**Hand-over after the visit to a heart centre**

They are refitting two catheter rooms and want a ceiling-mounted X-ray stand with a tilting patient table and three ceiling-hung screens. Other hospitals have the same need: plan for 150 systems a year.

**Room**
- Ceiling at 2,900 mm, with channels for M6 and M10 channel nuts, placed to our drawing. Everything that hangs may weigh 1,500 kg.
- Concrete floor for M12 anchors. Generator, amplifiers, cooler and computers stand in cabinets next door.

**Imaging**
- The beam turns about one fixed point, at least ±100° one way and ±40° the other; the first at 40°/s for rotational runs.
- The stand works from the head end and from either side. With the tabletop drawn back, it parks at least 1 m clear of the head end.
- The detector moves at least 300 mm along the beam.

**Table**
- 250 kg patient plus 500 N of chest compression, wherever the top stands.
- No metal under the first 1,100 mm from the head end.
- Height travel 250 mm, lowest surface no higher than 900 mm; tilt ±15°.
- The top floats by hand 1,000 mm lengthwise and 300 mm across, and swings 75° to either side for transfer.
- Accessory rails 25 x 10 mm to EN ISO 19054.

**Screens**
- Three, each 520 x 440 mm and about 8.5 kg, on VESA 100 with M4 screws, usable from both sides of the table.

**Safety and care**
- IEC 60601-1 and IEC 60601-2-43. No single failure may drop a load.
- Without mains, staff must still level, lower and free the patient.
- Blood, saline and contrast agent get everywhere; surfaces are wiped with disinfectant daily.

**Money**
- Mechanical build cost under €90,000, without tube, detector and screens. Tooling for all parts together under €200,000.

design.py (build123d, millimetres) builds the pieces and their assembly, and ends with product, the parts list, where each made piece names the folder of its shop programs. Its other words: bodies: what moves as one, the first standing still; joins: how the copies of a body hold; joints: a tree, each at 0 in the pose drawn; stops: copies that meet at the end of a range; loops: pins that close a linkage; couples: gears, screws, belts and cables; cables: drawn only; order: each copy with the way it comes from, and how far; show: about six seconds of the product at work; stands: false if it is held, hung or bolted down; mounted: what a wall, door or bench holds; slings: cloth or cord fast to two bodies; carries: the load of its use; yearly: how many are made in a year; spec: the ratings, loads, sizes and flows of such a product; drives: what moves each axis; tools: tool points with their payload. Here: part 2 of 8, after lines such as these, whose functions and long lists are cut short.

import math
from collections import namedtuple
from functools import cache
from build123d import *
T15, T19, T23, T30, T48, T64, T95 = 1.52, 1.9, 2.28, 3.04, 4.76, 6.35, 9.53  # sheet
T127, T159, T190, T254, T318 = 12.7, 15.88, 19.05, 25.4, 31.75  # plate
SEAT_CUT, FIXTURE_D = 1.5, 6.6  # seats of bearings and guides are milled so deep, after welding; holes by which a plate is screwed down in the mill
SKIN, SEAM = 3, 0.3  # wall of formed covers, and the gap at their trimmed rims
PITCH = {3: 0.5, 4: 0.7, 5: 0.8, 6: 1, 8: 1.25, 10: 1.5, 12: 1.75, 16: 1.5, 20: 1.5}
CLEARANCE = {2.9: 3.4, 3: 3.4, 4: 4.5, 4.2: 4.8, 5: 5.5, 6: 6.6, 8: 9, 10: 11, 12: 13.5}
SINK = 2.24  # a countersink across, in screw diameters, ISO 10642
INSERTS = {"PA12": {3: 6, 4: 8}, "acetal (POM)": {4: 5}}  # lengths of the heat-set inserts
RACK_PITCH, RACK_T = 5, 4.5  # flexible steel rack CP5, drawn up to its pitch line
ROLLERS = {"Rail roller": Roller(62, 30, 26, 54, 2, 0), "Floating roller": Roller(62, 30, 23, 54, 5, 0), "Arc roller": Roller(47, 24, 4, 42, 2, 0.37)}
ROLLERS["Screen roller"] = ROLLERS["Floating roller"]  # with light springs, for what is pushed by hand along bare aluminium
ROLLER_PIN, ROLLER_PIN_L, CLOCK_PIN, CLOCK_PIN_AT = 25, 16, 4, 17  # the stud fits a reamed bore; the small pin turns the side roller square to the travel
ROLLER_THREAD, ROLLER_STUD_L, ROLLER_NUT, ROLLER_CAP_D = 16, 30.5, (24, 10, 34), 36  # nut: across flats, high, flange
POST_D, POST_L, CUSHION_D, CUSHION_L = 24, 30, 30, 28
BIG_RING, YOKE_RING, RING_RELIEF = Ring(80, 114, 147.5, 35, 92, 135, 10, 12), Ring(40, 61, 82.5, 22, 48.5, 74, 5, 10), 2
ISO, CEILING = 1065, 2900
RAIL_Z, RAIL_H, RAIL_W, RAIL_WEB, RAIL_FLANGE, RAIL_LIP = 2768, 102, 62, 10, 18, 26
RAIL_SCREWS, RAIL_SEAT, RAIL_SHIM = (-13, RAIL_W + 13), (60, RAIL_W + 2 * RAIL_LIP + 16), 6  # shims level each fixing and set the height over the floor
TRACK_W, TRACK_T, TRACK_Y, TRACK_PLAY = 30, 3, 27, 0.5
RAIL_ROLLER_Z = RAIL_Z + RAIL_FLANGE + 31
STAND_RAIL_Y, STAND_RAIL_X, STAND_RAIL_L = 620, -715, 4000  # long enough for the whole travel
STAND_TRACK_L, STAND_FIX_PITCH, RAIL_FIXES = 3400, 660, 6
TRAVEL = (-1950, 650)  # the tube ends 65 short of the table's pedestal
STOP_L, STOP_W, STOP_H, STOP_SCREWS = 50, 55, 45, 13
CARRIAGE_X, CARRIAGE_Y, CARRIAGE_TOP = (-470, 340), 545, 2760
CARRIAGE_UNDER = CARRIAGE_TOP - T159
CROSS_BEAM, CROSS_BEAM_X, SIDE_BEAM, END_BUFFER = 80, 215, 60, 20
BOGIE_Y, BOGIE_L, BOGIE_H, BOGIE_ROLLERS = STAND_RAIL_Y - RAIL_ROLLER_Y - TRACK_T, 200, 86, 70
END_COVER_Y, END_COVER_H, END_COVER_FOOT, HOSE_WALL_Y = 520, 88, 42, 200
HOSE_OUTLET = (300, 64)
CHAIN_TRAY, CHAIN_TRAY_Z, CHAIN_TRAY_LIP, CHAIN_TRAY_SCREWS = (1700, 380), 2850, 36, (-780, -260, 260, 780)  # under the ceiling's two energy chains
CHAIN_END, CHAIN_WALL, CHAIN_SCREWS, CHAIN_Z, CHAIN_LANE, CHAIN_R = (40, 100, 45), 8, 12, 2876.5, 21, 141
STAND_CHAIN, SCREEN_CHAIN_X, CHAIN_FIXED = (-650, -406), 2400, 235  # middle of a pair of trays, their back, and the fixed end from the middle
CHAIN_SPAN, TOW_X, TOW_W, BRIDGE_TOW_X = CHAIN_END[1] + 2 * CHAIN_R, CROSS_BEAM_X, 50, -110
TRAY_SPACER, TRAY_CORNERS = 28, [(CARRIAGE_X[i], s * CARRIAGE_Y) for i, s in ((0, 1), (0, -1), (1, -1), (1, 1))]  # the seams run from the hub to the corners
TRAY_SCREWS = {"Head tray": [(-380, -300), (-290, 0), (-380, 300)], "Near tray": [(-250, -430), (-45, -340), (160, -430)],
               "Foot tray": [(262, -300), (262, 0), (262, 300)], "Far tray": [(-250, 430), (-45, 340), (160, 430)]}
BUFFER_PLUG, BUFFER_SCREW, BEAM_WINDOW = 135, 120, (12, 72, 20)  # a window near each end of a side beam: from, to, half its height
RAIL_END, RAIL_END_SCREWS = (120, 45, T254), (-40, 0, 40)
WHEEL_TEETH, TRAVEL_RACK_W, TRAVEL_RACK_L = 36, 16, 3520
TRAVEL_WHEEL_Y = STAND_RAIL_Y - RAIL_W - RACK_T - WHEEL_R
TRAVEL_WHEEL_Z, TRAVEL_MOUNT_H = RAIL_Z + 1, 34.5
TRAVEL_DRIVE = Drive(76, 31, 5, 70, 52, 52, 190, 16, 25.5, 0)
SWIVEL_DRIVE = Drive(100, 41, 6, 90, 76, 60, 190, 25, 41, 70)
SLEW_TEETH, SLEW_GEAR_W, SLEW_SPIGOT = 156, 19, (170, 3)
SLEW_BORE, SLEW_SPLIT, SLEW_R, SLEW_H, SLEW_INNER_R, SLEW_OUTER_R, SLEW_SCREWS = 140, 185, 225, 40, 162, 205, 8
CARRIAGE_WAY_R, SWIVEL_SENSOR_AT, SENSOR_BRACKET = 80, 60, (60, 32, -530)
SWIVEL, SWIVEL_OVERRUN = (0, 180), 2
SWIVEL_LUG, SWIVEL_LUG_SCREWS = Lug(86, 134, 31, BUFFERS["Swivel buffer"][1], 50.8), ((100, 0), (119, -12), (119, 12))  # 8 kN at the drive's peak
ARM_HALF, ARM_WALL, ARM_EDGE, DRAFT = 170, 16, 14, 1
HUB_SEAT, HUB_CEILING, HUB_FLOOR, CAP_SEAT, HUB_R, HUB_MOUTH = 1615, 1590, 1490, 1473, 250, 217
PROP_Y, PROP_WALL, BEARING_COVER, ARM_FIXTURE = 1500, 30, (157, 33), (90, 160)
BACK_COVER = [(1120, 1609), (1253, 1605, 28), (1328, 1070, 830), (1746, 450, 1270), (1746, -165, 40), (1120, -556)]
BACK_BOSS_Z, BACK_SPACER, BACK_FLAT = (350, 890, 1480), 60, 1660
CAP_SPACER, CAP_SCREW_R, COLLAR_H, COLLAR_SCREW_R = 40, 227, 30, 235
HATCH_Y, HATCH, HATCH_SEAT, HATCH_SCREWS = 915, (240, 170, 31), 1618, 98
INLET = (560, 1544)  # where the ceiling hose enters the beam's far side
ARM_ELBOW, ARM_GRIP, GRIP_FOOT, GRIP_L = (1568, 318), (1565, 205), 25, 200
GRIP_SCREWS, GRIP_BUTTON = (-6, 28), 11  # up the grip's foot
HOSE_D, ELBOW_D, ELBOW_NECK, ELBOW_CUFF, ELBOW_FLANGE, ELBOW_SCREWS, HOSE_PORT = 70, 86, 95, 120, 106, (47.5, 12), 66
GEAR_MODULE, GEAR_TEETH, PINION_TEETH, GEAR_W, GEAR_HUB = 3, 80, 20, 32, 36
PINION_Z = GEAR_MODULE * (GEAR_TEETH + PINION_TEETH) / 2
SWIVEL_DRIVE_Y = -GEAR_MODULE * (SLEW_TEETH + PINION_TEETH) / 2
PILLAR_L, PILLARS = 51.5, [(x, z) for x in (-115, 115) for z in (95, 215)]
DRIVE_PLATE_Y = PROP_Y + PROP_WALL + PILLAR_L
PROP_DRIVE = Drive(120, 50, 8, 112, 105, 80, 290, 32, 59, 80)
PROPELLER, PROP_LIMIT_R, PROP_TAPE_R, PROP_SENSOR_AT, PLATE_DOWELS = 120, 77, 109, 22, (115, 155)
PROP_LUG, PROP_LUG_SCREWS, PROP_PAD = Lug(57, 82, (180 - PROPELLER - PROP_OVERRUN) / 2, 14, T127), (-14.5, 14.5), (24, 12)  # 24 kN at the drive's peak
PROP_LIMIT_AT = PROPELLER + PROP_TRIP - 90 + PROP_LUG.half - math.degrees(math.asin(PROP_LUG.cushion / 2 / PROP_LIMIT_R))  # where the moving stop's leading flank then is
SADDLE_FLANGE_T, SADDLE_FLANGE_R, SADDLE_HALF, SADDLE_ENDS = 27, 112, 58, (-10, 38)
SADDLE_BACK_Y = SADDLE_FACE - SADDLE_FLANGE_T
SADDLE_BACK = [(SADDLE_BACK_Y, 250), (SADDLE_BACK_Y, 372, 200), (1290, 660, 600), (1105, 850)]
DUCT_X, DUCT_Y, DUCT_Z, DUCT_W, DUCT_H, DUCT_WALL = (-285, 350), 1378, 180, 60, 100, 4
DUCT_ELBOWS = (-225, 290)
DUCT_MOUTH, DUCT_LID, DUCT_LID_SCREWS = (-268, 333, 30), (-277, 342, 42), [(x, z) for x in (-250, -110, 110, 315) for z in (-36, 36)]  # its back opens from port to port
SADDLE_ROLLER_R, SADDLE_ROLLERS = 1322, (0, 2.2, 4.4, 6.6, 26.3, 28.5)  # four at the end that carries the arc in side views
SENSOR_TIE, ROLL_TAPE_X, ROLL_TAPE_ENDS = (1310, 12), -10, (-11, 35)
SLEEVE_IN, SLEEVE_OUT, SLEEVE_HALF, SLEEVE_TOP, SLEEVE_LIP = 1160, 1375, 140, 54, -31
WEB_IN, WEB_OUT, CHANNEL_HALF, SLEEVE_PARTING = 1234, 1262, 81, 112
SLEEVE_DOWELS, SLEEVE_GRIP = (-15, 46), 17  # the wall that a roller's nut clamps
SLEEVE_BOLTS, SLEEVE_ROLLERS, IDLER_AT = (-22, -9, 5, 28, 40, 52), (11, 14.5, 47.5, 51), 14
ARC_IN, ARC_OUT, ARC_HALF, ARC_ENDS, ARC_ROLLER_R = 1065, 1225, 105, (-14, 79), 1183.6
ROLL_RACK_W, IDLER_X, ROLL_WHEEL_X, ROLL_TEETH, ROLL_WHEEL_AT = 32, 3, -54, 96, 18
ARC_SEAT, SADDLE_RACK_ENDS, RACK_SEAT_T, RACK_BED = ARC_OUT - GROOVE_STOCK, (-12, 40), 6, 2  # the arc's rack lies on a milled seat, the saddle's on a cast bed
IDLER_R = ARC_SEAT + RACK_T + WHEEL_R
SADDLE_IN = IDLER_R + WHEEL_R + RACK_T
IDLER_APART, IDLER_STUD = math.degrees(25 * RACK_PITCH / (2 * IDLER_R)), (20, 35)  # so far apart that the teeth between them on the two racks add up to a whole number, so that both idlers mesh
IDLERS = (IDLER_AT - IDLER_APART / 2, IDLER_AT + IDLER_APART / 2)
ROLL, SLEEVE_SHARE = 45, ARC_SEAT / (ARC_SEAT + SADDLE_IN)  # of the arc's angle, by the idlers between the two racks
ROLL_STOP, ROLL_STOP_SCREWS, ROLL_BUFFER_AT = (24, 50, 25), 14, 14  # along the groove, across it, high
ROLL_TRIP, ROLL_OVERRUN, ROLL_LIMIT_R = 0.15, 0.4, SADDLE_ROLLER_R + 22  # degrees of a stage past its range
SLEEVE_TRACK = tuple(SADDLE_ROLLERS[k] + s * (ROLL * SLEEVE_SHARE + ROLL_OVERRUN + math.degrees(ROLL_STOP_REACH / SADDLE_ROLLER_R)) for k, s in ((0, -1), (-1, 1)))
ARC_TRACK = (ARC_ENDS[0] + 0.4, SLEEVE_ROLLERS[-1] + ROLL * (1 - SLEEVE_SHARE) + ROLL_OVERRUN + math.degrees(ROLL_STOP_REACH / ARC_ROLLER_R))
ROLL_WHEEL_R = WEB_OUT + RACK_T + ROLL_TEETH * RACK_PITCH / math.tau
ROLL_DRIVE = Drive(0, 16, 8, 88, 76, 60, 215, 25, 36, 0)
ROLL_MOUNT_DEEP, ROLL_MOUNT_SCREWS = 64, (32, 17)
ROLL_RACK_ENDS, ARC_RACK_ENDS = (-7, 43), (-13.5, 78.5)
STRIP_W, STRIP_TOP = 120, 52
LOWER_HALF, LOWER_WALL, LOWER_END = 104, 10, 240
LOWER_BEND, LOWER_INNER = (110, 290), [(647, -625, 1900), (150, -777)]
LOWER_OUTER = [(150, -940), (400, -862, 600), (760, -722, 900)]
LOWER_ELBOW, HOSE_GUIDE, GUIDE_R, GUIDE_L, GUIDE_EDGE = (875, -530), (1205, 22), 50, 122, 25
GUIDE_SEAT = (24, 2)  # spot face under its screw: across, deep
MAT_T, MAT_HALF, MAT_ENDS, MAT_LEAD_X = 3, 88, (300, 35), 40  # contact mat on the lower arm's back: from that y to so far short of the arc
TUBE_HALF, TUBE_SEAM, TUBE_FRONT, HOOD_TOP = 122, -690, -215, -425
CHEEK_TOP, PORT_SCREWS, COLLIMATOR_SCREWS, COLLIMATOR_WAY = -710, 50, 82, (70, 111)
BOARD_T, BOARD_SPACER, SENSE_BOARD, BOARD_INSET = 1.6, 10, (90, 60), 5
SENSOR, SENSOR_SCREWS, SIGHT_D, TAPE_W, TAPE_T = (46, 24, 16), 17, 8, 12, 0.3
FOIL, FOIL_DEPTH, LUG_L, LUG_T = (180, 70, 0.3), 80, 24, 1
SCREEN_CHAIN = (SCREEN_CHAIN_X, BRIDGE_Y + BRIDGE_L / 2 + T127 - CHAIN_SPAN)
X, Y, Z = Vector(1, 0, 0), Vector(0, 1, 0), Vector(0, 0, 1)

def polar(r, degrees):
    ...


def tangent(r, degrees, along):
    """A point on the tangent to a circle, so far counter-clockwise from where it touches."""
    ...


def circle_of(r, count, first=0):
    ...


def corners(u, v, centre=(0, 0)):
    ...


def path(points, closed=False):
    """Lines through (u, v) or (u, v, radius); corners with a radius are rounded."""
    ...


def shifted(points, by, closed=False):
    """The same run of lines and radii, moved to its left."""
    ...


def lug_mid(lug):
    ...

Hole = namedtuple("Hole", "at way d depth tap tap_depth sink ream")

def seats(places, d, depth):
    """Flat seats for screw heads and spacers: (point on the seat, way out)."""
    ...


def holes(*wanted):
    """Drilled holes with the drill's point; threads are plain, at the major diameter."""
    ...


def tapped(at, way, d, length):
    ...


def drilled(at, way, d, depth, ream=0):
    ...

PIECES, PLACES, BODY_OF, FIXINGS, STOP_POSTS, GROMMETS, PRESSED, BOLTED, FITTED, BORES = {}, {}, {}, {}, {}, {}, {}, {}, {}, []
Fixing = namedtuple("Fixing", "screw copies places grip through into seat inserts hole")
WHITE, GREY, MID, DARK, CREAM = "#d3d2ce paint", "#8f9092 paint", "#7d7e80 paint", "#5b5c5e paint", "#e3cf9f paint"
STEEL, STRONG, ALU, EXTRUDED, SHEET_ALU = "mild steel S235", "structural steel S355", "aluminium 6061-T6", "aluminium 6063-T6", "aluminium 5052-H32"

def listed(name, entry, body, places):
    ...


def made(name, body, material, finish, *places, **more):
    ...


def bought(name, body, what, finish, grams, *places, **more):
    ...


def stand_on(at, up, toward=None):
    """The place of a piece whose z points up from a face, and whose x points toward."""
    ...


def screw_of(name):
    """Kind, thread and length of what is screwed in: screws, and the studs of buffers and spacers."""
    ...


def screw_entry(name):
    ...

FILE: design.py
def fix(key, screw, frame, points, way, grip=0, through=(), into=None, body=None, seat=None, hole=None):
    """A set of screws: their heads bear at the points and their shanks point the way (one, or one each).
    They pass through a grip of pieces into a thread, with medium thread-locker in metal; seat is (diameter, depth) of a counterbore or spot face, hole a clearance wider than the usual one."""
    ways = way if isinstance(way, list) else [way] * len(points)
    places = [frame * stand_on(p, -Vector(w)) for p, w in zip(points, ways)]
    copies = listed(screw, screw_entry(screw), body or BODY_OF[f"{into or through[0]}-1"], places)
    inserts, d = [], round(screw_of(screw).d)
    if into and PIECES[into].get("material") in INSERTS:
        size = f"M{d}x{INSERTS[PIECES[into]['material']][d]}"
        inserts = listed(f"Insert {size}", {"bought": f"INSERT {size}"}, BODY_OF[f"{into}-1"], [p * Pos(0, 0, -grip) for p in places])
    FIXINGS[key] = Fixing(screw, copies, places, grip, tuple(through), into, seat, inserts, hole)


def nearest(name, place):
    """Which copy of a piece lies nearest to a place."""
    return min(range(len(PLACES[name])), key=lambda k: round((PLACES[name][k].position - place.position).length, 3))


def screws_at(name):
    """Each screw that meets a piece, with its place and way in the piece's own coordinates."""
    seen = []
    for fixing in FIXINGS.values():
        if name in (*fixing.through, fixing.into):
            for place in fixing.places:
                own = PLACES[name][nearest(name, place)].inverse() * place
                at, way = own.position, -own.z_axis.direction
                mark = (name == fixing.into, *(at + way * fixing.grip), *way)
                if all(math.dist(mark, other) > 0.05 for other in seen):
                    seen.append(mark)
                    yield fixing, at, way


def bored(name, place, d, depth, reamed=False):
    """A plain hole that a pin, a sensor's sight or a lead asks of a piece, down from the place."""
    BORES.append((name, place, d, depth, reamed))


def bores_of(name):
    found = {}
    for _, place, d, depth, reamed in (bore for bore in BORES if bore[0] == name):
        own = PLACES[name][nearest(name, place)].inverse() * place
        way = -own.z_axis.direction
        found[tuple(round(v, 1) for v in (*own.position, *way))] = drilled(own.position - way, way, round(d) - (0.5 if d > 13 else 0.2) if reamed else d, depth + 1 + 2 * reamed, d * reamed)
    return found.values()


def screw_holes(name):
    """Clearance holes, countersinks, seats and threads for all screws that meet a piece, and the bores for its pins."""
    wanted, lead = [], 1
    for fixing, at, way in screws_at(name):
        kind, d, length = screw_of(fixing.screw)
        if name == fixing.into and kind == "Tapping screw":
            wanted.append(drilled(at + way * (fixing.grip - lead), way, round(0.78 * d, 1), length - fixing.grip + lead + 2))
        elif name == fixing.into and fixing.inserts:
            wanted.append(drilled(at + way * (fixing.grip - lead), way, d + 1, max(INSERTS[PIECES[name]["material"]][d], length - fixing.grip) + lead + 1))
        elif name == fixing.into:
            wanted.append(tapped(at + way * (fixing.grip - lead), way, d, length - fixing.grip + lead))
        elif name == fixing.through[0] and kind == "Sunk screw":
            wanted.append(Hole(at, way, CLEARANCE[d], fixing.grip + lead, 0, 0, round(SINK * d, 2), 0))
        else:
            wanted.append(drilled(at - way * lead, way, fixing.hole or CLEARANCE[d], fixing.grip + 2 * lead))
        if fixing.seat and name == fixing.through[0]:
            seats([(at, -way)], *fixing.seat)
    holes(*wanted, *bores_of(name))


def threads_of(name):
    """The tapped holes of a bought piece."""
    found = [(screw_of(f.screw), f.grip, at, way) for f, at, way in screws_at(name) if f.into == name]
    return [{"male": False, "d": s.d, "pitch": PITCH[s.d], "from": list(at + way * grip), "to": list(at + way * (s.length + 2 * PITCH[s.d]))} for s, grip, at, way in found]


def gearmotor(name, body, what, grams, place, drive, into):
    """A bought servo gearmotor, its output shaft on a body of its own, and the four screws of its flange."""
    bought(f"{name} gearmotor", body, what, "#2b2d30 paint", grams, place)
    bought(f"{name} shaft", f"{name.lower()} shaft", what, "steel", round(drive.shaft ** 2 * (drive.reach + 30) / 160), place)
    if drive.flange:
        screw = f"Cap screw M{drive.screw}x{ {5: 14, 6: 16, 8: 20}[drive.screw]}"
        fix(f"{name} gearmotor", screw, place, [(*p, 8) for p in corners(drive.bolts, drive.bolts)], -Z, 8, [f"{name} gearmotor"], into)


def stop_posts(key, body, places, through, grip, screw, cushioned=False):
    """Steel posts, each screwed from behind the plate that it stands on; those that are struck wear a cushion."""
    start = len(PLACES.get("Stop post", []))
    made("Stop post", body, "free-cutting steel 11SMnPb30", "zinc steel", *places)
    posts = [f"Stop post-{start + k + 1}" for k in range(len(places))]
    entry = {"bought": f"polyurethane sleeve 23.6 x {CUSHION_D} x {CUSHION_L}, 90 Shore A", "finish": "black rubber", "material": "TPU"}
    STOP_POSTS[key] = posts, listed("Stop cushion", entry, body, [p * Pos(0, 0, POST_L - CUSHION_L - 1) for p in places]) if cushioned else []
    fix(key, screw, Location(), [(p * Pos(0, 0, -grip)).position for p in places], places[0].z_axis.direction, grip, [through], "Stop post", body)


def on_lug(lug, place, r, degrees, z=0):
    """A point of an end stop, by its radius and angle about the axis."""
    return (place * Pos(-lug_mid(lug), 0, z) * Pos(*polar(r, degrees))).position


def on_flank(lug, place, side, z):
    """The middle of an end stop's flank, looking out of it."""
    u = math.sqrt(lug_mid(lug) ** 2 - (lug.cushion / 2) ** 2)
    return place * Pos(-lug_mid(lug), 0, z) * stand_on(tangent(u, side * lug.half, -side * lug.cushion / 2), polar(1, side * (lug.half + 90)), Z)


def grommet(key, wall, place, hole=25):
    entry = {"bought": f"split rubber grommet with cable tie for a {hole} mm hole", "finish": "black rubber", "material": "rubber"}
    GROMMETS[key] = *listed(f"Grommet {hole}", entry, BODY_OF[wall], [place]), wall, place.z_axis.direction


def rollers(key, name, into, places, grip, sunk=False):
    """Combined rollers: each stud passes a reamed bore, and a nut behind the wall draws its collar down. A place's x lies along the travel.
    They are set from the nut's side; on one side of each pair of rails they float, so that the gauge may stray."""
    setting = {"Rail roller": "side roller adjustable by 1.5 mm each way", "Floating roller": "side roller on disc springs, 1 kN, that follows 3 mm each way",
               "Screen roller": "side roller on disc springs, 200 N, that follows 3 mm each way", "Arc roller": "ring on an eccentric adjustable by 1 mm each way, side roller by 1.5 mm"}[name]
    thread = {"d": ROLLER_THREAD, "pitch": PITCH[ROLLER_THREAD]}
    entry = {"bought": f"combined track roller {ROLLERS[name].d} mm on a stud {ROLLER_PIN} h6 with M16 x 1.5 and a clocking pin: {setting}", "finish": "steel", "material": "bearing steel 100Cr6",
             "threads": [{"male": True, **thread, "from": [0, 0, -ROLLER_PIN_L], "to": [0, 0, -ROLLER_STUD_L]}]}
    nut = {"bought": "low flange lock nut M16 x 1.5, class 10", "finish": "zinc steel", "material": "bolt steel 23MnB4", "threads": [{"male": False, **thread, "from": [0, 0, 0], "to": [0, 0, ROLLER_NUT[1]]}]}
    body, backs = BODY_OF[f"{into}-1"], [p * Pos(0, 0, -grip) * Rot(180, 0, 0) for p in places]
    BOLTED[key] = list(zip(listed(name, entry, body, places), listed("Roller nut", nut, body, backs), places))
    for place in places:
        bored(into, place, ROLLER_PIN, grip + 1, True)
        bored(into, place * Pos(CLOCK_PIN_AT, 0, 0), CLOCK_PIN + 0.2, 9 if sunk else grip + 1)


def rail_rollers(key, into, grip, guiding, floating, sprung="Floating roller"):
    rollers(f"{key} guiding", "Rail roller", into, guiding, grip)
    rollers(f"{key} floating", sprung, into, floating, grip)
    BOLTED[key] = BOLTED.pop(f"{key} guiding") + BOLTED.pop(f"{key} floating")


def dowels(key, d, length, deep, into, places, locates=None, gap=0, slotted=False):
    """Dowel pins, pressed so deep into one piece; another piece, a gap away, may slide onto them. If it is slotted, only the first meets a bore in it."""
    names = listed(f"Dowel pin {d}x{length}", {"bought": f"ISO2338 {d}x{length}"}, BODY_OF[f"{into}-1"], [p * Pos(0, 0, -deep) for p in places])
    PRESSED[key] = [(copy, place, into, deep) for copy, place in zip(names, places)]
    for place in places:
        bored(into, place, d, deep, True)
        if locates and (place is places[0] or not slotted):
            bored(locates, place * Pos(0, 0, gap) * Rot(180, 0, 0), d + 0.02, length - deep - gap + 1, True)


def earth_lug(key, into, place):
    entry = {"bought": "earth cable lug 4 mm2, M6, with a toothed ring that bites through paint", "finish": "brass", "material": "copper"}
    FITTED[key] = *listed("Earth lug", entry, BODY_OF[f"{into}-1"], [place]), place
    fix(key, "Cap screw M6x10", place, [(0, 0, LUG_T)], -Z, LUG_T, ["Earth lug"], into, BODY_OF[f"{into}-1"])


def sensor(name, key, place, into, t=0):
    """A sensor; an optical one looks through a hole in the wall that carries it, which is so thick."""
    what = {"Read head": "optical absolute read head 24 V, SSI, for code tape 10 to 60 mm away", "Limit switch": "two-channel optical limit switch 24 V, diffuse, with a set range of 5 to 50 mm",
            "Level switch": "tilt switch 24 V 0.5 A, closed within 1 degree of level"}[name]
    FITTED[key] = *listed(name, {"bought": what, "finish": "black plastic", "grams": 60}, BODY_OF[f"{into}-1"], [place]), place
    fix(key, "Cap screw M4x25", place, [(x, 0, SENSOR[2]) for x in (-SENSOR_SCREWS, SENSOR_SCREWS)], -Z, SENSOR[2], [name], into)
    if t:
        bored(into, place, SIGHT_D, t + 1)


def code_tape(name, body, place):
    bought(name, body, f"self-adhesive absolute code tape on stainless foil, {name.lower()}", "stainless steel", 0, place, material="stainless steel 304")


def hose_end(name, key, body, place, into):
    elbow = name == "Hose elbow"
    bought(name, body, f"flanged {'90 degree elbow in two shells that close round the laid cables,' if elbow else 'straight connector'} for corrugated conduit NW70, clear bore 60, polyamide", "#a4a5a7 plastic", 420 if elbow else 160, place)
    fix(key, "Button screw M4x10", place, [(*p, 5) for p in corners(*ELBOW_SCREWS)], -Z, 5, [name], into)


def board_holes(size):
    return corners(size[0] / 2 - BOARD_INSET, size[1] / 2 - BOARD_INSET)


# ================================================================ ceiling rails and carriage
HERE, STAND = Location(), Pos(0, 0, ISO)
SIDES = (-1, 1)


def ceiling_rails(name, x, near_y, far_y, pitch, tracks):
    """Two rails that face each other, their steel tracks, and two M10 screws through a spacer at each ceiling channel."""
    rails = [Pos(x, near_y, RAIL_Z), Pos(x, far_y, RAIL_Z) * Rot(0, 0, 180)]
    along = [(k - (RAIL_FIXES - 1) / 2) * pitch for k in range(RAIL_FIXES)]
    made(f"{name} rail", "frame", EXTRUDED, MID, *rails)
    made(f"{name} track", "frame", "wear steel 450 HB", "steel", *(r * track for r in rails for track in tracks))
    fixings = [r * Pos(u, RAIL_W / 2, RAIL_H) for r in rails for u in along]
    bought("Rail shim", "frame", "pack of aluminium levelling shims 0.5 to 3 mm, built up to between 0 and 12", DARK, 0, *fixings, material=SHEET_ALU)
    made("Rail spacer", "frame", ALU, DARK, *(p * Pos(0, 0, RAIL_SHIM) for p in fixings))
    heads = [(r * Pos(u, v, RAIL_H - 10)).position for r in rails for u in along for v in RAIL_SCREWS]
    fix(f"{name} rails", "Ceiling screw M10x60", HERE, heads, Z, CEILING - RAIL_Z - RAIL_H + 10, [f"{name} rail", "Rail shim", "Rail spacer"])
    return rails


def chain_end(key, body, place, carrier, t):
    """The end bracket of an energy chain; the place is on its carrier, with x along the chain."""
    entry = {"bought": "end bracket with strain relief for an energy chain 84 x 41 inside", "finish": "black plastic", "material": "PA6-GF30"}
    FITTED[key] = *listed("Chain end", entry, body, [place]), place
    fix(key, "Button screw M5x10" if t < 4 else "Button screw M5x12", place, [(s * CHAIN_SCREWS, 0, -t) for s in SIDES], Z, t, [carrier], "Chain end", body)


def chain_trays(key, middle):
    """Two trays end to end, open toward +y, with the chain's fixed end on their back."""
    places = [Pos(middle[0] + s * (CHAIN_TRAY[0] + 1) / 2, middle[1], CHAIN_TRAY_Z) for s in SIDES]
    made("Chain tray", "frame", SHEET_ALU, WHITE, *places)
    heads = [(p * Pos(u, -CHAIN_TRAY_LIP / 2 - T30, CEILING - CHAIN_TRAY_Z - T30)).position for p in places for u in CHAIN_TRAY_SCREWS]
    fix(f"{key} trays", "Ceiling screw M6x20", HERE, heads, Z, T30, ["Chain tray"])
    chain_end(f"{key} fixed end", "frame", stand_on((middle[0] + CHAIN_FIXED, middle[1], CHAIN_Z), Y, X), "Chain tray", T30)


def rail_stops(key, places, into):
    made("Rail stop", "frame", ALU, DARK, *places)
    heads = [(p * Pos(0, s * STOP_SCREWS, STOP_H)).position for p in places for s in SIDES]
    fix(key, "Cap screw M8x55", HERE, heads, [-p.z_axis.direction for p in places for _ in SIDES], STOP_H, ["Rail stop"], into)


RAIL_ROOF, FLOOR_TRACK = RAIL_FLANGE + ROLLERS["Rail roller"].d + TRACK_PLAY, Pos(0, TRACK_Y, RAIL_FLANGE - TRACK_T / 2)
STAND_TRACKS = [Pos(0, TRACK_T, 0) * FLOOR_TRACK, Pos(0, TRACK_Y + TRACK_T, RAIL_ROOF + TRACK_T / 2), Pos(0, RAIL_WEB + TRACK_T / 2, RAIL_ROLLER_Z - RAIL_Z) * Rot(90, 0, 0)]  # the overhung stand also lifts its rollers
STAND_RAILS = ceiling_rails("Stand", STAND_RAIL_X, -STAND_RAIL_Y, STAND_RAIL_Y, STAND_FIX_PITCH, STAND_TRACKS)
chain_trays("stand", STAND_CHAIN)
code_tape("Travel tape", "frame", STAND_RAILS[0] * Pos(0, RAIL_W, RAIL_FLANGE / 2))
STAND_STOP_X = CARRIAGE_X[1] + END_BUFFER + TRAVEL[1] + STOP_L / 2 - STAND_RAIL_X
rail_stops("stand stops", [r * stand_on((s * STAND_STOP_X, RAIL_W / 2, 0), -Z, X) for r in STAND_RAILS for s in SIDES], "Stand rail")
RAIL_ENDS = [r * stand_on((s * (STAND_RAIL_L - RAIL_END[0] - 20) / 2, RAIL_WEB, RAIL_ROLLER_Z - RAIL_Z), Y, X) for r in STAND_RAILS for s in SIDES]
made("Rail end", "frame", ALU, DARK, *RAIL_ENDS)  # they keep the rollers in the rails if a stop is lost
fix("rail ends", "Cap screw M8x35", HERE, [(p * Pos(u, 0, RAIL_END[2])).position for p in RAIL_ENDS for u in RAIL_END_SCREWS], [-p.z_axis.direction for p in RAIL_ENDS for _ in RAIL_END_SCREWS], RAIL_END[2], ["Rail end"], "Stand rail")
TRAVEL_RACK = "rack set CP5 x 16: flexible steel rack and 36-tooth pinion"
TRAVEL_RACK_Z = TRAVEL_WHEEL_Z + TRAVEL_RACK_W / 2
bought("Travel rack", "frame", TRAVEL_RACK, "steel", 1950, Pos(STAND_RAIL_X, STAND_RAIL_Y - RAIL_W, TRAVEL_RACK_Z))
fix("travel rack", "Sunk screw M5x16", PLACES["Travel rack"][0], [(s * (TRAVEL_RACK_L / 2 - u), -RACK_T, 0) for s in SIDES for u in (15, 45)], Y, RACK_T, ["Travel rack"], "Stand rail")

CARRIAGE = Pos(0, 0, CARRIAGE_TOP)
CARRIAGE_MID = sum(CARRIAGE_X) / 2
made("Carriage plate", "carriage", STEEL, MID, Pos(0, 0, CARRIAGE_UNDER))
made("Cross beam", "carriage", STEEL, MID, *(CARRIAGE * Pos(s * CROSS_BEAM_X, 0, CROSS_BEAM / 2) for s in SIDES))
made("Side beam", "carriage", STEEL, MID, *(CARRIAGE * Pos(CARRIAGE_MID, s * (CARRIAGE_Y + SIDE_BEAM / 2), -SIDE_BEAM / 2) * Rot(0, 0, 90 + 90 * s) for s in SIDES))
made("Bogie plate", "carriage", STRONG, MID, *(CARRIAGE * stand_on((x * CROSS_BEAM_X, s * (BOGIE_Y - T190), 0), Y * s, -X * s) for x in SIDES for s in SIDES))
made("Travel mount", "carriage", STEEL, MID, CARRIAGE * Pos(0, TRAVEL_WHEEL_Y, 0))
bought("End buffer", "carriage", "rubber buffer on a steel plug for 60 x 60 x 4 tube", "black rubber", 450, *(p * stand_on((s * (CARRIAGE_X[1] - CARRIAGE_MID), 0, 0), X * s, Y) for p in PLACES["Side beam"] for s in SIDES))
BUFFER_SCREWS = [(x - e * BUFFER_SCREW, s) for x, e in zip(CARRIAGE_X, SIDES) for s in SIDES]
fix("end buffers", "Button screw M6x14", CARRIAGE, [(x, s * (CARRIAGE_Y + SIDE_BEAM), -SIDE_BEAM / 2) for x, s in BUFFER_SCREWS], [-Y * s for _, s in BUFFER_SCREWS], 4, ["Side beam"], "End buffer")
BOGIE_AXLES = [x * CROSS_BEAM_X + u * BOGIE_ROLLERS for x in SIDES for u in SIDES]
rail_rollers("carriage rollers", "Bogie plate", T190, *([stand_on((x, s * BOGIE_Y, RAIL_ROLLER_Z), Y * s, -X * s) for x in BOGIE_AXLES] for s in (1, -1)))  # the rail with the rack guides
TRAVEL_AT = CARRIAGE * stand_on((0, TRAVEL_WHEEL_Y, TRAVEL_MOUNT_H), Z, -Y)
gearmotor("Travel", "carriage", "servo gearmotor 200 W 48 V, 30:1 right-angle head, clutch, brake and multiturn encoder", 3900, TRAVEL_AT, TRAVEL_DRIVE, "Travel mount")
bought("Travel pinion", "travel shaft", TRAVEL_RACK, "steel", 300, stand_on((0, TRAVEL_WHEEL_Y, TRAVEL_WHEEL_Z), Z, -Y))
made("Sensor bracket", "carriage", STEEL, MID, CARRIAGE * stand_on((0, SENSOR_BRACKET[2], 0), -Y, X))
sensor("Read head", "travel sensor", stand_on((0, SENSOR_BRACKET[2], RAIL_Z + RAIL_FLANGE / 2), Y, X), "Sensor bracket", T64)
TOW_Y = STAND_CHAIN[1] + CHAIN_SPAN
made("Tow arm", "carriage", STEEL, MID, CARRIAGE * stand_on((TOW_X, TOW_Y, CROSS_BEAM), Y, -X))
chain_end("stand moving end", "carriage", stand_on((TOW_X, TOW_Y, CHAIN_Z), -Y, X), "Tow arm", T64)
for name, s, t, along in (("Head cover", -1, T19, (-450, 0, 450)), ("Foot cover", 1, T19, (-150, 150, 450)), ("Hose wall", 1, T48, (-480, -380, -230))):
    made(name, "carriage", SHEET_ALU, MID, CARRIAGE * stand_on((CARRIAGE_X[s > 0], 0, 0), Z, -X * s))
    fix(name, "Button screw M5x12", PLACES[name][0], [(END_COVER_FOOT - 10, y, t) for y in along], -Z, t, [name], "Carriage plate")
hose_end("Hose cuff", "carriage cuff", "carriage", CARRIAGE * stand_on((CARRIAGE_X[1], *HOSE_OUTLET), X, Y), "Hose wall")
earth_lug("carriage earth", "Carriage plate", CARRIAGE * stand_on((60, 290, 0), Z, -Y))
SOCKETS = [(x + s * (CHAIN_TRAY[0] + 80), y + CHAIN_END[1] / 2) for (x, y), s in zip((STAND_CHAIN, SCREEN_CHAIN), SIDES)]
bought("Ceiling socket", "frame", "power inlet box 230 V with connectors for the drives, high-voltage, coolant and data lines", "#8f9092 paint", 1800, *(stand_on((*at, CEILING), -Z, X) for at in SOCKETS))
fix("tray spacers", f"Spacer M5x{TRAY_SPACER}", HERE, [(*p, CARRIAGE_UNDER) for points in TRAY_SCREWS.values() for p in points], Z, into="Carriage plate")
for name, points in TRAY_SCREWS.items():
    made(name, "carriage", "ABS", MID, Pos(0, 0, CARRIAGE_UNDER))
    fix(name, "Button screw M5x10", HERE, [(x, y, CARRIAGE_UNDER - TRAY_SPACER - SKIN) for x, y in points], Z, SKIN, [name], f"Spacer M5x{TRAY_SPACER}")

# ================================================================ swivel and L-arm
HUB = STAND * Pos(0, 0, HUB_SEAT)
SLEW_TOP = CARRIAGE_UNDER + SEAT_CUT - ISO - HUB_SEAT
SLEWING = "sealed four-point slewing ring 280 x 450 with external teeth, module 3, 156 teeth"
bought("Slewing inner ring", "carriage", SLEWING, "steel", 19000, HUB)
bought("Slewing outer ring", "L-arm", SLEWING, "steel", 22000, HUB)
made("L-arm", "L-arm", "aluminium A356", WHITE, STAND)
code_tape("Swivel code ring", "L-arm", HUB * Pos(0, 0, SLEW_H + SLEW_GEAR_W))
fix("slewing inner", "Cap screw M12x60", HUB, [(*p, SLEW_TOP - 46) for p in circle_of(SLEW_INNER_R, SLEW_SCREWS, 22.5)], Z, 46, ["Slewing inner ring"], "Carriage plate", seat=(20, 16))
fix("slewing outer", "Cap screw M12x45", STAND, [(*p, HUB_CEILING) for p in circle_of(SLEW_OUTER_R, SLEW_SCREWS, 22.5)], Z, HUB_SEAT - HUB_CEILING, ["L-arm"], "Slewing outer ring", seat=(22, 6))
SWIVEL_AT = CARRIAGE * stand_on((0, SWIVEL_DRIVE_Y, 0), Z, -Y)
gearmotor("Swivel", "carriage", "servo gearmotor 150 W 48 V, 200:1 right-angle head, clutch, brake and encoder", 6500, SWIVEL_AT, SWIVEL_DRIVE, "Carriage plate")
made("Swivel pinion", "swivel shaft", "alloy steel 42CrMo4", "blackened steel", SWIVEL_AT * Pos(0, 0, -SWIVEL_DRIVE.reach))
sensor("Read head", "swivel sensor", CARRIAGE * stand_on((*polar(SLEW_OUTER_R, SWIVEL_SENSOR_AT), 0), Z, X), "Carriage plate", T159)
SWIVEL_STOP_AT = [end + s * (2 * SWIVEL_LUG.half + SWIVEL_OVERRUN) for end, s in zip(SWIVEL, SIDES)]
SWIVEL_STOPS = [stand_on((*polar(lug_mid(SWIVEL_LUG), a), CARRIAGE_UNDER), -Z, polar(1, a)) for a in SWIVEL_STOP_AT]
made("Swivel stop", "carriage", STEEL, "zinc steel", *SWIVEL_STOPS)
fix("swivel stops", "Cap screw M10x30", HERE, [on_lug(SWIVEL_LUG, p, *at, -T159) for p in SWIVEL_STOPS for at in SWIVEL_LUG_SCREWS], -Z, T159, ["Carriage plate"], "Swivel stop")
SWIVEL_BUFFERS = [on_flank(SWIVEL_LUG, p, s, (CARRIAGE_UNDER - ISO - HUB_SEAT) / 2) for p, s in zip(SWIVEL_STOPS, SIDES)]
fix("swivel buffers", "Swivel buffer", HERE, [p.position for p in SWIVEL_BUFFERS], [-p.z_axis.direction for p in SWIVEL_BUFFERS], into="Swivel stop")
made("Swivel stop", "L-arm", STEEL, "zinc steel", HUB * Pos(lug_mid(SWIVEL_LUG), 0, 0))
fix("hub stop", "Cap screw M10x40", STAND, [(*polar(*at), HUB_CEILING) for at in SWIVEL_LUG_SCREWS], Z, HUB_SEAT - HUB_CEILING, ["L-arm"], "Swivel stop", "L-arm", (22, 6))
made("Hub collar", "L-arm", "ABS", WHITE, HUB)
fix("hub collar", "Button screw M4x12", HUB, [(*p, SKIN) for p in circle_of(COLLAR_SCREW_R, 4, 45)], -Z, SKIN, ["Hub collar"], "L-arm")
CAP = STAND * Pos(0, 0, CAP_SEAT)
made("Hub cap", "L-arm", "ABS", WHITE, CAP)
fix("cap spacers", f"Spacer M4x{CAP_SPACER}", CAP, [(*p, 0) for p in circle_of(CAP_SCREW_R, 3, 90)], Z, into="L-arm")
fix("hub cap", "Sunk screw M4x10", CAP, [(*p, -CAP_SPACER - SKIN) for p in circle_of(CAP_SCREW_R, 3, 90)], Z, SKIN, ["Hub cap"], f"Spacer M4x{CAP_SPACER}")
made("Top hatch", "L-arm", "ABS", "#b4b4b3 paint", STAND * Pos(0, HATCH_Y, HATCH_SEAT))
HATCH_SPACER = f"Spacer M5x{HATCH[2] - SKIN}"
fix("hatch spacers", HATCH_SPACER, PLACES["Top hatch"][0], [(s * HATCH_SCREWS, 0, 0) for s in SIDES], -Z, into="L-arm")
fix("top hatch", "Sunk screw M5x12", PLACES["Top hatch"][0], [(s * HATCH_SCREWS, 0, HATCH[2]) for s in SIDES], -Z, SKIN, ["Top hatch"], HATCH_SPACER, body="L-arm")


def on_back_cover(z):
    """The point of the back cover's outer face at a height, and the way out there."""
    line, low, high = Plane.YZ * path(BACK_COVER), 0, 1
    for _ in range(30):
        low, high = ((low + high) / 2, high) if (line @ ((low + high) / 2)).Z > z else (low, (low + high) / 2)
    return line @ low, X.cross(line % low)


BACK_SCREWS = [on_back_cover(z) for z in BACK_BOSS_Z]
made("Back cover", "L-arm", "ABS", GREY, STAND)
BACK_BOSSES = [(at - out * (SKIN + 0.07 + BACK_SPACER), -out) for at, out in BACK_SCREWS]
fix("back spacers", f"Spacer M5x{BACK_SPACER}", STAND, [at for at, _ in BACK_BOSSES], [way for _, way in BACK_BOSSES], into="L-arm")
fix("back cover", "Sunk screw M5x12", STAND, [at for at, _ in BACK_SCREWS], [-out for _, out in BACK_SCREWS], SKIN + 0.07, ["Back cover"], f"Spacer M5x{BACK_SPACER}", body="L-arm")
made("Release grip", "L-arm", "aluminium A356", "#dcb878 paint", *(STAND * stand_on((s * ARM_HALF, *ARM_GRIP), X * s, -Y * s) for s in SIDES))
fix("release grips", "Sunk screw M6x35", STAND, [(s * (ARM_HALF + GRIP_FOOT), ARM_GRIP[0], ARM_GRIP[1] + z) for s in SIDES for z in GRIP_SCREWS], [-X * s for s in SIDES for _ in SIDES], GRIP_FOOT, ["Release grip"], "L-arm")
bought("Release button", "L-arm", "push button 24 V, two make contacts, with an M12 body", "#9a9b9c plastic", 15, *(p * Pos(0, -GRIP_BUTTON, GRIP_FOOT) for p in PLACES["Release grip"]),
       threads=[{"male": True, "d": 12, "pitch": PITCH[12], "from": [0, 0, 0], "to": [0, 0, -GRIP_FOOT + 5]}])
for grip in PLACES["Release grip"]:
    bored("L-arm", grip * Pos(0, -GRIP_BUTTON, 0), 10, ARM_WALL + 1)  # for the button's lead
hose_end("Hose elbow", "arm elbow", "L-arm", STAND * stand_on((-ARM_HALF, *ARM_ELBOW), -X, -Y), "L-arm")
hose_end("Hose cuff", "arm cuff", "L-arm", STAND * stand_on((ARM_HALF, *INLET), X, Y), "L-arm")

# ================================================================ propeller
PROP = STAND * stand_on((0, PROP_Y, 0), -Y, X)  # z toward the isocentre, y up
CROSSED = "sealed crossed-roller ring 160 x 295 x 35 with 12 + 12 mounting holes and two M4 holes for a cover"
bought("Big outer ring", "L-arm", CROSSED, "steel", 7000, PROP)
bought("Big inner ring", "saddle", CROSSED, "steel", 5200, PROP)
BIG_OUTER, BIG_INNER = circle_of(BIG_RING.outer_r, BIG_RING.count), circle_of(BIG_RING.inner_r, BIG_RING.count)
fix("propeller outer", "Cap screw M10x40", PROP, [(*p, 24) for p in BIG_OUTER], -Z, 24, ["Big outer ring"], "L-arm", seat=(17.5, 12))
made("Bearing cover", "L-arm", "ABS", GREY, PROP * Pos(0, 0, BIG_RING.width + SKIN - BEARING_COVER[1]))
fix("bearing cover", "Sunk screw M4x10", PROP, [(*p, BIG_RING.width + SKIN) for p in circle_of(BIG_RING.outer_r, 2, 180 / BIG_RING.count)], -Z, SKIN, ["Bearing cover"], "Big outer ring")
made("Saddle flange", "saddle", STEEL, GREY, STAND * stand_on((0, SADDLE_BACK_Y, 0), -Y, X))
made("Propeller gear", "saddle", "alloy steel 42CrMo4", "blackened steel", STAND * stand_on((0, PROP_Y, 0), Y, Z) * Rot(0, 0, 180 / GEAR_TEETH))
GEAR_GRIP = GEAR_HUB + GEAR_W + BIG_RING.width
fix("propeller gear", "Cap screw M10x120", PROP, [(*p, -GEAR_HUB - GEAR_W) for p in BIG_INNER], Z, GEAR_GRIP, ["Propeller gear", "Big inner ring"], "Saddle flange")
made("Drive pillar", "L-arm", "free-cutting steel 11SMnPb30", "zinc steel", *(STAND * stand_on((x, PROP_Y + PROP_WALL, z), Y) for x, z in PILLARS))
made("Drive plate", "L-arm", STEEL, "zinc steel", STAND * stand_on((0, DRIVE_PLATE_Y, PINION_Z), Y, -X))
fix("drive plate", "Cap screw M10x80", STAND, [(x, DRIVE_PLATE_Y + T127, z) for x, z in PILLARS], -Y, PILLAR_L + T127, ["Drive plate", "Drive pillar"], "L-arm")
PROP_AT = STAND * stand_on((0, DRIVE_PLATE_Y + T127, PINION_Z), Y, -Z)
gearmotor("Propeller", "L-arm", "servo gearmotor 1.5 kW 230 V, 3.2 N m, 4500 rpm, 120:1 bevel-planetary head, spring brake, encoder and thermal protector", 13500, PROP_AT, PROP_DRIVE, "Drive plate")
made("Propeller pinion", "propeller shaft", "alloy steel 42CrMo4", "blackened steel", STAND * stand_on((0, PROP_Y + GEAR_HUB - 1, PINION_Z), Y, -Z))
GEAR_BACK = PROP_Y + GEAR_HUB + GEAR_W


def behind_gear(y, r, degrees, s=1, out=Y):
    """A place on one side of the propeller's axis, so many degrees above the level."""
    x, z = polar(r, degrees)
    return STAND * stand_on((s * x, y, z), out, Z)


code_tape("Propeller code ring", "saddle", STAND * stand_on((0, GEAR_BACK, 0), Y, Z))
sensor("Read head", "propeller sensor", behind_gear(DRIVE_PLATE_Y + T127, PROP_TAPE_R, PROP_SENSOR_AT, -1), "Drive plate", T127)
PROP_STOPS = {"Propeller gear": behind_gear(GEAR_BACK, lug_mid(PROP_LUG), -90) * Rot(0, 0, 180), "Drive plate": behind_gear(DRIVE_PLATE_Y, lug_mid(PROP_LUG), 90, out=-Y)}
for into, place in PROP_STOPS.items():  # a dowel takes the blow, and two screws hold the stop flat
    made("Propeller stop", BODY_OF[f"{into}-1"], STRONG, "zinc steel", place)
    dowels(f"{into} dowel", 16, 26, 13.5, into, [place], "Propeller stop")
    fix(f"{into} stop", "Sunk screw M6x25", HERE, [on_lug(PROP_LUG, place, lug_mid(PROP_LUG), a, PROP_LUG.high) for a in PROP_LUG_SCREWS], -place.z_axis.direction, PROP_LUG.high, ["Propeller stop"], into)
bought("Stop pad", "L-arm", "polyurethane buffer pad 24 x 12 x 14, 95 Shore A", "black rubber", 0, *(on_flank(PROP_LUG, PROP_STOPS["Drive plate"], s, PROP_PAD[1] / 2) for s in SIDES), material="TPU")
dowels("drive plate dowels", 10, 80, 18, "L-arm", [STAND * stand_on((s * PLATE_DOWELS[0], PROP_Y + PROP_WALL, PLATE_DOWELS[1]), Y) for s in SIDES], "Drive plate", PILLAR_L, slotted=True)
earth_lug("arm earth", "Drive plate", STAND * stand_on((-88, DRIVE_PLATE_Y + T127, PINION_Z), Y, Z))
for key, s in zip(("near propeller limit", "far propeller limit"), SIDES):
    sensor("Limit switch", key, behind_gear(DRIVE_PLATE_Y + T127, PROP_LIMIT_R, PROP_LIMIT_AT, s), "Drive plate", T127)


# ================================================================ saddle, sleeve and arc
def at_arc(x, r, degrees):
    return Vector(x, *polar(r, degrees))


def on_arc(x, r, degrees, out):
    """A place on a side face, with its x along the arc."""
    return STAND * stand_on(at_arc(x, r, degrees), out, at_arc(0, 1, degrees + 90))


def across(x):
    """The place of a flat piece in the plane of the arc."""
    return STAND * Plane.YZ.offset(x).location


def rack_screws(key, rack, x, r, ends, into, way=-1, insets=(0.5,), bedded=False):
    angles, under = [end - s * by for end, s in zip(ends, SIDES) for by in insets], 0.3
    fix(key, "Sunk screw M5x12", STAND, [at_arc(x, r + way * under, a) for a in angles], [at_arc(0, way, a) for a in angles], RACK_T - under + RACK_BED * bedded, [rack] + ["Rack bed"] * bedded, into)


def opposed(x, r, angles, out):
    """The places of a row of rollers; every second one is turned about, and so set against the groove's other flank."""
    return [on_arc(x, r, a, out) * Rot(0, 0, 180 * (k % 2)) for k, a in enumerate(angles)]


def roll_stops(key, into, x, r, out, ends):
    """Blocks with buffers on a groove's floor, where its tracks end; ends are (angle, way out of the track)."""
    long, _, high = ROLL_STOP
    places = [on_arc(x, r, a, out) * Rot(0, 0, 90 + 90 * s) * Pos(-long / 2 - 0.2, 0, 0) for a, s in ends]
    body, sunk = BODY_OF[f"{into}-1"], 9
    made("Roll stop", body, STEEL, "zinc steel", *places)
    fix(f"{key} buffers", "Small buffer", HERE, [(p * Pos(long / 2, 0, ROLL_BUFFER_AT)).position for p in places], [-p.x_axis.direction for p in places], into="Roll stop", body=body)
    fix(key, "Cap screw M6x25", HERE, [(p * Pos(0, s * ROLL_STOP_SCREWS, high - sunk)).position for p in places for s in SIDES], -out, high - sunk, ["Roll stop"], into, seat=(11, sunk + 1))
    ROLL_STOPS[key] = out, [f"Roll stop-{len(PLACES['Roll stop']) - k}" for k in range(len(places))]


SADDLE_OUT, ROLL_STOPS = SADDLE_HALF + T190, {}
made("Saddle plate", "saddle", STRONG, GREY, across(-SADDLE_OUT), across(SADDLE_HALF))
made("Saddle tie", "saddle", STEEL, GREY, *(STAND * stand_on(at_arc(0, 1330, a), at_arc(0, 1, a), X) for a in (-6, 35)))
earth_lug("saddle earth", "Saddle tie", PLACES["Saddle tie"][0] * stand_on((25, 0, 20), Z, -Y))
made("Rack seat", "saddle", STEEL, GREY, STAND)
made("Hose duct", "saddle", STEEL, GREY, STAND * Pos(0, DUCT_Y + DUCT_W / 2, DUCT_Z))
bought("Duct plug", "saddle", "ribbed tube plug 100 x 60", "#8f9092 plastic", 30, *(PLACES["Hose duct"][0] * stand_on((x, 0, 0), X * s, Y) for x, s in zip(DUCT_X, SIDES)))
grommet("duct way", "Hose duct-1", PLACES["Hose duct"][0] * Pos(0, 0, DUCT_H / 2))
DUCT_BACK = PLACES["Hose duct"][0] * stand_on((0, DUCT_W / 2, 0), Y, X)  # the cables' plugs pass straight through the ports, and the cables are laid in from behind
made("Duct lid", "saddle", SHEET_ALU, GREY, DUCT_BACK)
fix("duct lid", "Button screw M4x6", DUCT_BACK, [(*p, T19) for p in DUCT_LID_SCREWS], -Z, T19, ["Duct lid"], "Hose duct")
made("Saddle cover", "saddle", SHEET_ALU, GREY, STAND)
SADDLE_COVER = Plane.YZ * path(shifted(SADDLE_BACK, -T19))
SADDLE_SCREWS = [(SADDLE_COVER @ t + X * s * (SADDLE_HALF + T190 / 2), X.cross(SADDLE_COVER % t)) for t in (0.04, 0.93) for s in SIDES]
fix("saddle cover", "Button screw M4x10", STAND, [at for at, _ in SADDLE_SCREWS], [way for _, way in SADDLE_SCREWS], T19, ["Saddle cover"], "Saddle plate")
rollers("saddle rollers", "Arc roller", "Saddle plate", [p for s in SIDES for p in opposed(s * SADDLE_OUT, SADDLE_ROLLER_R, SADDLE_ROLLERS, X * s)], T190)
ROLL_LIMITS = {key: end - s * (ROLL * SLEEVE_SHARE + ROLL_TRIP) for key, end, s in zip(("lower roll limit", "upper roll limit"), SLEEVE_TRACK, SIDES)}  # they see the sleeve's stops come
for key, a in ROLL_LIMITS.items():
    sensor("Limit switch", key, on_arc(-SADDLE_HALF, ROLL_LIMIT_R, a, X) * Rot(0, 0, 90), "Saddle plate", T190)
for x, key in zip(DUCT_ELBOWS, ("near duct elbow", "far duct elbow")):
    hose_end("Hose elbow", key, "saddle", STAND * stand_on((x, DUCT_Y, DUCT_Z), -Y, X), "Hose duct")
ROLL_AT = STAND * stand_on(at_arc(SADDLE_HALF - ROLL_DRIVE.high, ROLL_WHEEL_R, ROLL_WHEEL_AT), X, at_arc(0, 1, ROLL_WHEEL_AT + 90))
gearmotor("Roll", "saddle", "servo gearmotor 600 W 230 V, 1.9 N m, 125:1 right-angle head, spring brake, absolute encoder and thermal protector", 7500, ROLL_AT, ROLL_DRIVE, None)
ROLL_MOUNT = ROLL_AT * Pos(0, -(ROLL_DRIVE.head + ROLL_MOUNT_DEEP) / 2, 0)  # behind the gearmotor; both come out through the saddle's back
made("Roll mount", "saddle", ALU, "aluminium", ROLL_MOUNT)
fix("roll gearmotor", "Cap screw M8x75", ROLL_MOUNT, [(u, -ROLL_MOUNT_DEEP / 2, v) for u, v in corners(ROLL_DRIVE.bolts, ROLL_DRIVE.bolts, (0, ROLL_DRIVE.high / 2))], Y, ROLL_MOUNT_DEEP, ["Roll mount"], "Roll gearmotor")
fix("roll mount", "Cap screw M12x35", ROLL_MOUNT, [(*p, ROLL_DRIVE.high + T190) for p in corners(*ROLL_MOUNT_SCREWS)], -Z, T190, ["Saddle plate"], "Roll mount")
ROLL_RACK, DOUBLER = "rack set CP5 x 32: flexible C45 rack and 96-tooth pinion", "rack set CP5 x 32: two flexible C45 racks and two 36-tooth idlers on needle bearings with their studs 20 h6"
bought("Roll pinion", "roll shaft", ROLL_RACK, "steel", 4400, ROLL_AT * Pos(0, 0, ROLL_WHEEL_X - SADDLE_HALF + ROLL_DRIVE.high))
bought("Saddle rack", "saddle", DOUBLER, "steel", 1200, STAND)
rack_screws("saddle rack", "Saddle rack", IDLER_X + ROLL_RACK_W / 2, SADDLE_IN - RACK_T, SADDLE_RACK_ENDS, "Rack seat", 1, (0.45, 1.15), True)
# A jig on the rollers' reamed bores holds the rack true to 0.05 while its bed cures; the bed takes up what rolling and welding leave in the seat
bought("Rack bed", "saddle", "steel-filled epoxy resin for machine beds, poured 0.5 to 3.5 mm thick", DARK, 0, STAND, material="resin")
made("Sensor tie", "saddle", STEEL, GREY, STAND * stand_on(at_arc(0, *SENSOR_TIE), at_arc(0, 1, SENSOR_TIE[1]), X))
sensor("Read head", "roll sensor", PLACES["Sensor tie"][0] * Pos(ROLL_TAPE_X, 0, 10), "Sensor tie", 20)

made("Near sleeve", "sleeve", "aluminium A356", GREY, STAND)
made("Far sleeve", "sleeve", "aluminium A356", GREY, STAND)
fix("sleeve bolts", "Cap screw M12x150", STAND, [at_arc(SLEEVE_HALF - 13, (WEB_IN + WEB_OUT) / 2, a) for a in SLEEVE_BOLTS], -X, SLEEVE_HALF - 13, ["Far sleeve"], "Near sleeve", seat=(20, 14))
dowels("sleeve dowels", 10, 30, 16, "Near sleeve", [on_arc(0, (WEB_IN + WEB_OUT) / 2, a, X) for a in SLEEVE_DOWELS], "Far sleeve", slotted=True)
code_tape("Roll tape", "sleeve", STAND * Pos(ROLL_TAPE_X, 0, 0))
ROLL_ROLLER_L = ROLLERS["Arc roller"].shoulder + ROLLERS["Arc roller"].ring + ROLLERS["Arc roller"].tip + 0.03 + T30  # from a roller's seat to the floor of its groove
SLEEVE_GROOVE_X, CHEEK_X = SADDLE_OUT + ROLL_ROLLER_L, ARC_HALF + 3
ARC_GROOVE_X, RING_MID = CHEEK_X - ROLL_ROLLER_L, ROLLERS["Arc roller"].shoulder + ROLLERS["Arc roller"].ring / 2
for s, half in zip(SIDES, ("Near sleeve", "Far sleeve")):
    rollers(f"{half} rollers", "Arc roller", half, opposed(s * CHEEK_X, ARC_ROLLER_R, SLEEVE_ROLLERS, -X * s), SLEEVE_GRIP, True)
    bought("Roller cap", "sleeve", f"flush cover cap for a {ROLLER_CAP_D} mm hole, soft TPE", GREY, 0, *(on_arc(s * SLEEVE_HALF, ARC_ROLLER_R, a, X * s) for a in SLEEVE_ROLLERS), material="TPE")  # over the rollers' nuts
    roll_stops(f"{half} stops", half, s * SLEEVE_GROOVE_X, SADDLE_ROLLER_R, -X * s, zip(SLEEVE_TRACK, SIDES))  # they meet the saddle's rollers past the range
for edge in ("inner", "outer"):
    made(f"Sleeve {edge} track", "sleeve", "spring steel", "steel", *(STAND * Pos(s * (SADDLE_OUT + RING_MID), 0, 0) for s in SIDES))
    made(f"Arc {edge} track", "arc", "spring steel", "steel", *(STAND * Pos(s * (CHEEK_X - RING_MID), 0, 0) for s in SIDES))
made("Sleeve side track", "sleeve", "wear steel 450 HB", "steel", across(-SLEEVE_GROOVE_X), across(SLEEVE_GROOVE_X - T30))
made("Arc side track", "arc", "wear steel 450 HB", "steel", across(-ARC_GROOVE_X - T30), across(ARC_GROOVE_X))
bought("Roll rack", "sleeve", ROLL_RACK, "steel", 1220, STAND)
rack_screws("roll rack", "Roll rack", ROLL_WHEEL_X + ROLL_RACK_W / 2, WEB_OUT + RACK_T, ROLL_RACK_ENDS, "Near sleeve")
IDLER_SEAT = IDLER_X + ROLL_RACK_W + 3
IDLER_PLACES = [STAND * stand_on(at_arc(IDLER_SEAT, IDLER_R, a), -X, Y) for a in IDLERS]  # either idler alone holds the arc
bought("Idler stud", "sleeve", DOUBLER, "steel", 160, *IDLER_PLACES)
fix("idler studs", "Cap screw M12x70", STAND, [at_arc(SLEEVE_HALF - 13, IDLER_R, a) for a in IDLERS], -X, SLEEVE_HALF - 13 - IDLER_SEAT - IDLER_STUD[1], ["Far sleeve"], "Idler stud", seat=(20, 14))
for body, place in zip(("idler", "second idler"), IDLER_PLACES):
    bought("Idler", body, DOUBLER, "steel", 550, place)
    bored("Far sleeve", place, *IDLER_STUD, True)
made("Hose guide", "sleeve", "aluminium A356", "#a4a5a7 paint", STAND * stand_on(at_arc(SLEEVE_HALF, *HOSE_GUIDE), X, at_arc(0, 1, HOSE_GUIDE[1] + 90)))
fix("hose guide", "Cap screw M12x140", PLACES["Hose guide"][0], [(0, 0, GUIDE_L - GUIDE_SEAT[1])], -Z, GUIDE_L - GUIDE_SEAT[1], ["Hose guide"], "Far sleeve", seat=GUIDE_SEAT)

made("Arc", "arc", "aluminium 6061-T4", WHITE, STAND)  # soft enough to roll; it is stressed to 15 MPa
made("Lower arm", "arc", "aluminium A356", WHITE, STAND)
made("Gusset", "arc", "aluminium A356", GREY, STAND)
bought("Arc rack", "arc", DOUBLER, "steel", 2200, STAND)
rack_screws("arc rack", "Arc rack", IDLER_X + ROLL_RACK_W / 2, ARC_SEAT + RACK_T, ARC_RACK_ENDS, "Arc")
for key, s in zip(("near arc stop", "far arc stop"), SIDES):  # at the end toward which its weight runs; the lower arm closes the grooves' other end
    roll_stops(key, "Arc", s * ARC_GROOVE_X, ARC_ROLLER_R, X * s, [(ARC_TRACK[1], 1)])
LOWER_KNEE = (*tangent(ARC_IN, ARC_ENDS[0], -LOWER_BEND[0]), LOWER_BEND[1])
LOWER_SIDE = [(*tangent(ARC_OUT, ARC_ENDS[0], 70), 25), (*tangent(ARC_IN, ARC_ENDS[0], 70), 25), LOWER_KNEE, LOWER_INNER[0], (*LOWER_INNER[1], 25), (*LOWER_OUTER[0], 25), *LOWER_OUTER[1:], (*polar(ARC_OUT, ARC_ENDS[0]), 60)]
bought("Contact mat", "arc", f"safety contact mat {MAT_T} mm thick and {2 * MAT_HALF} wide, two channels, 24 V, self-adhesive", WHITE, 450, STAND, material="rubber EPDM")  # it guards feet where the arm nears the floor
MAT_RUN = [Vector(MAT_LEAD_X, *p[:2]) for p in LOWER_SIDE[-2:]]
MAT_LEAD = STAND * stand_on((MAT_RUN[0] + MAT_RUN[1]) / 2, (MAT_RUN[1] - MAT_RUN[0]).cross(X), X)
bored("Lower arm", MAT_LEAD, 8, LOWER_WALL + 3)
STRIP_START = Vector(LOWER_INNER[1]) + (Vector(LOWER_INNER[0][:2]) - Vector(LOWER_INNER[1])).normalized() * 135
STRIP_HALF_ANGLE = (STRIP_TOP - ARC_ENDS[0]) / 2
STRIP = [(STRIP_START.X, STRIP_START.Y), LOWER_INNER[0], LOWER_KNEE, (*polar(ARC_IN / math.cos(math.radians(STRIP_HALF_ANGLE)), STRIP_TOP - STRIP_HALF_ANGLE), ARC_IN), tangent(ARC_IN, STRIP_TOP, 4)]
STRIP_FACE = Plane.YZ * path(shifted(STRIP, SKIN))
made("Inner strip", "arc", "ABS", "#e6dcb6 plastic", STAND)
for into, along in (("Lower arm", (0.015, 0.2, 0.34)), ("Arc", (0.5, 0.75, 0.985))):
    fix(f"strip on {into}", "Sunk screw M4x10", STAND, [STRIP_FACE @ t for t in along], [(STRIP_FACE % t).cross(X) for t in along], SKIN, ["Inner strip"], into)
hose_end("Hose elbow", "arc elbow", "arc", STAND * stand_on((LOWER_HALF, *LOWER_ELBOW), X, -Z), "Lower arm")

# ================================================================ tube end
CHEEK_OUT = TUBE_HALF - SKIN
made("Tube cheek", "arc", ALU, WHITE, across(-CHEEK_OUT), across(CHEEK_OUT - T127))
made("Port plate", "arc", ALU, WHITE, STAND * Pos(0, 0, CHEEK_TOP))
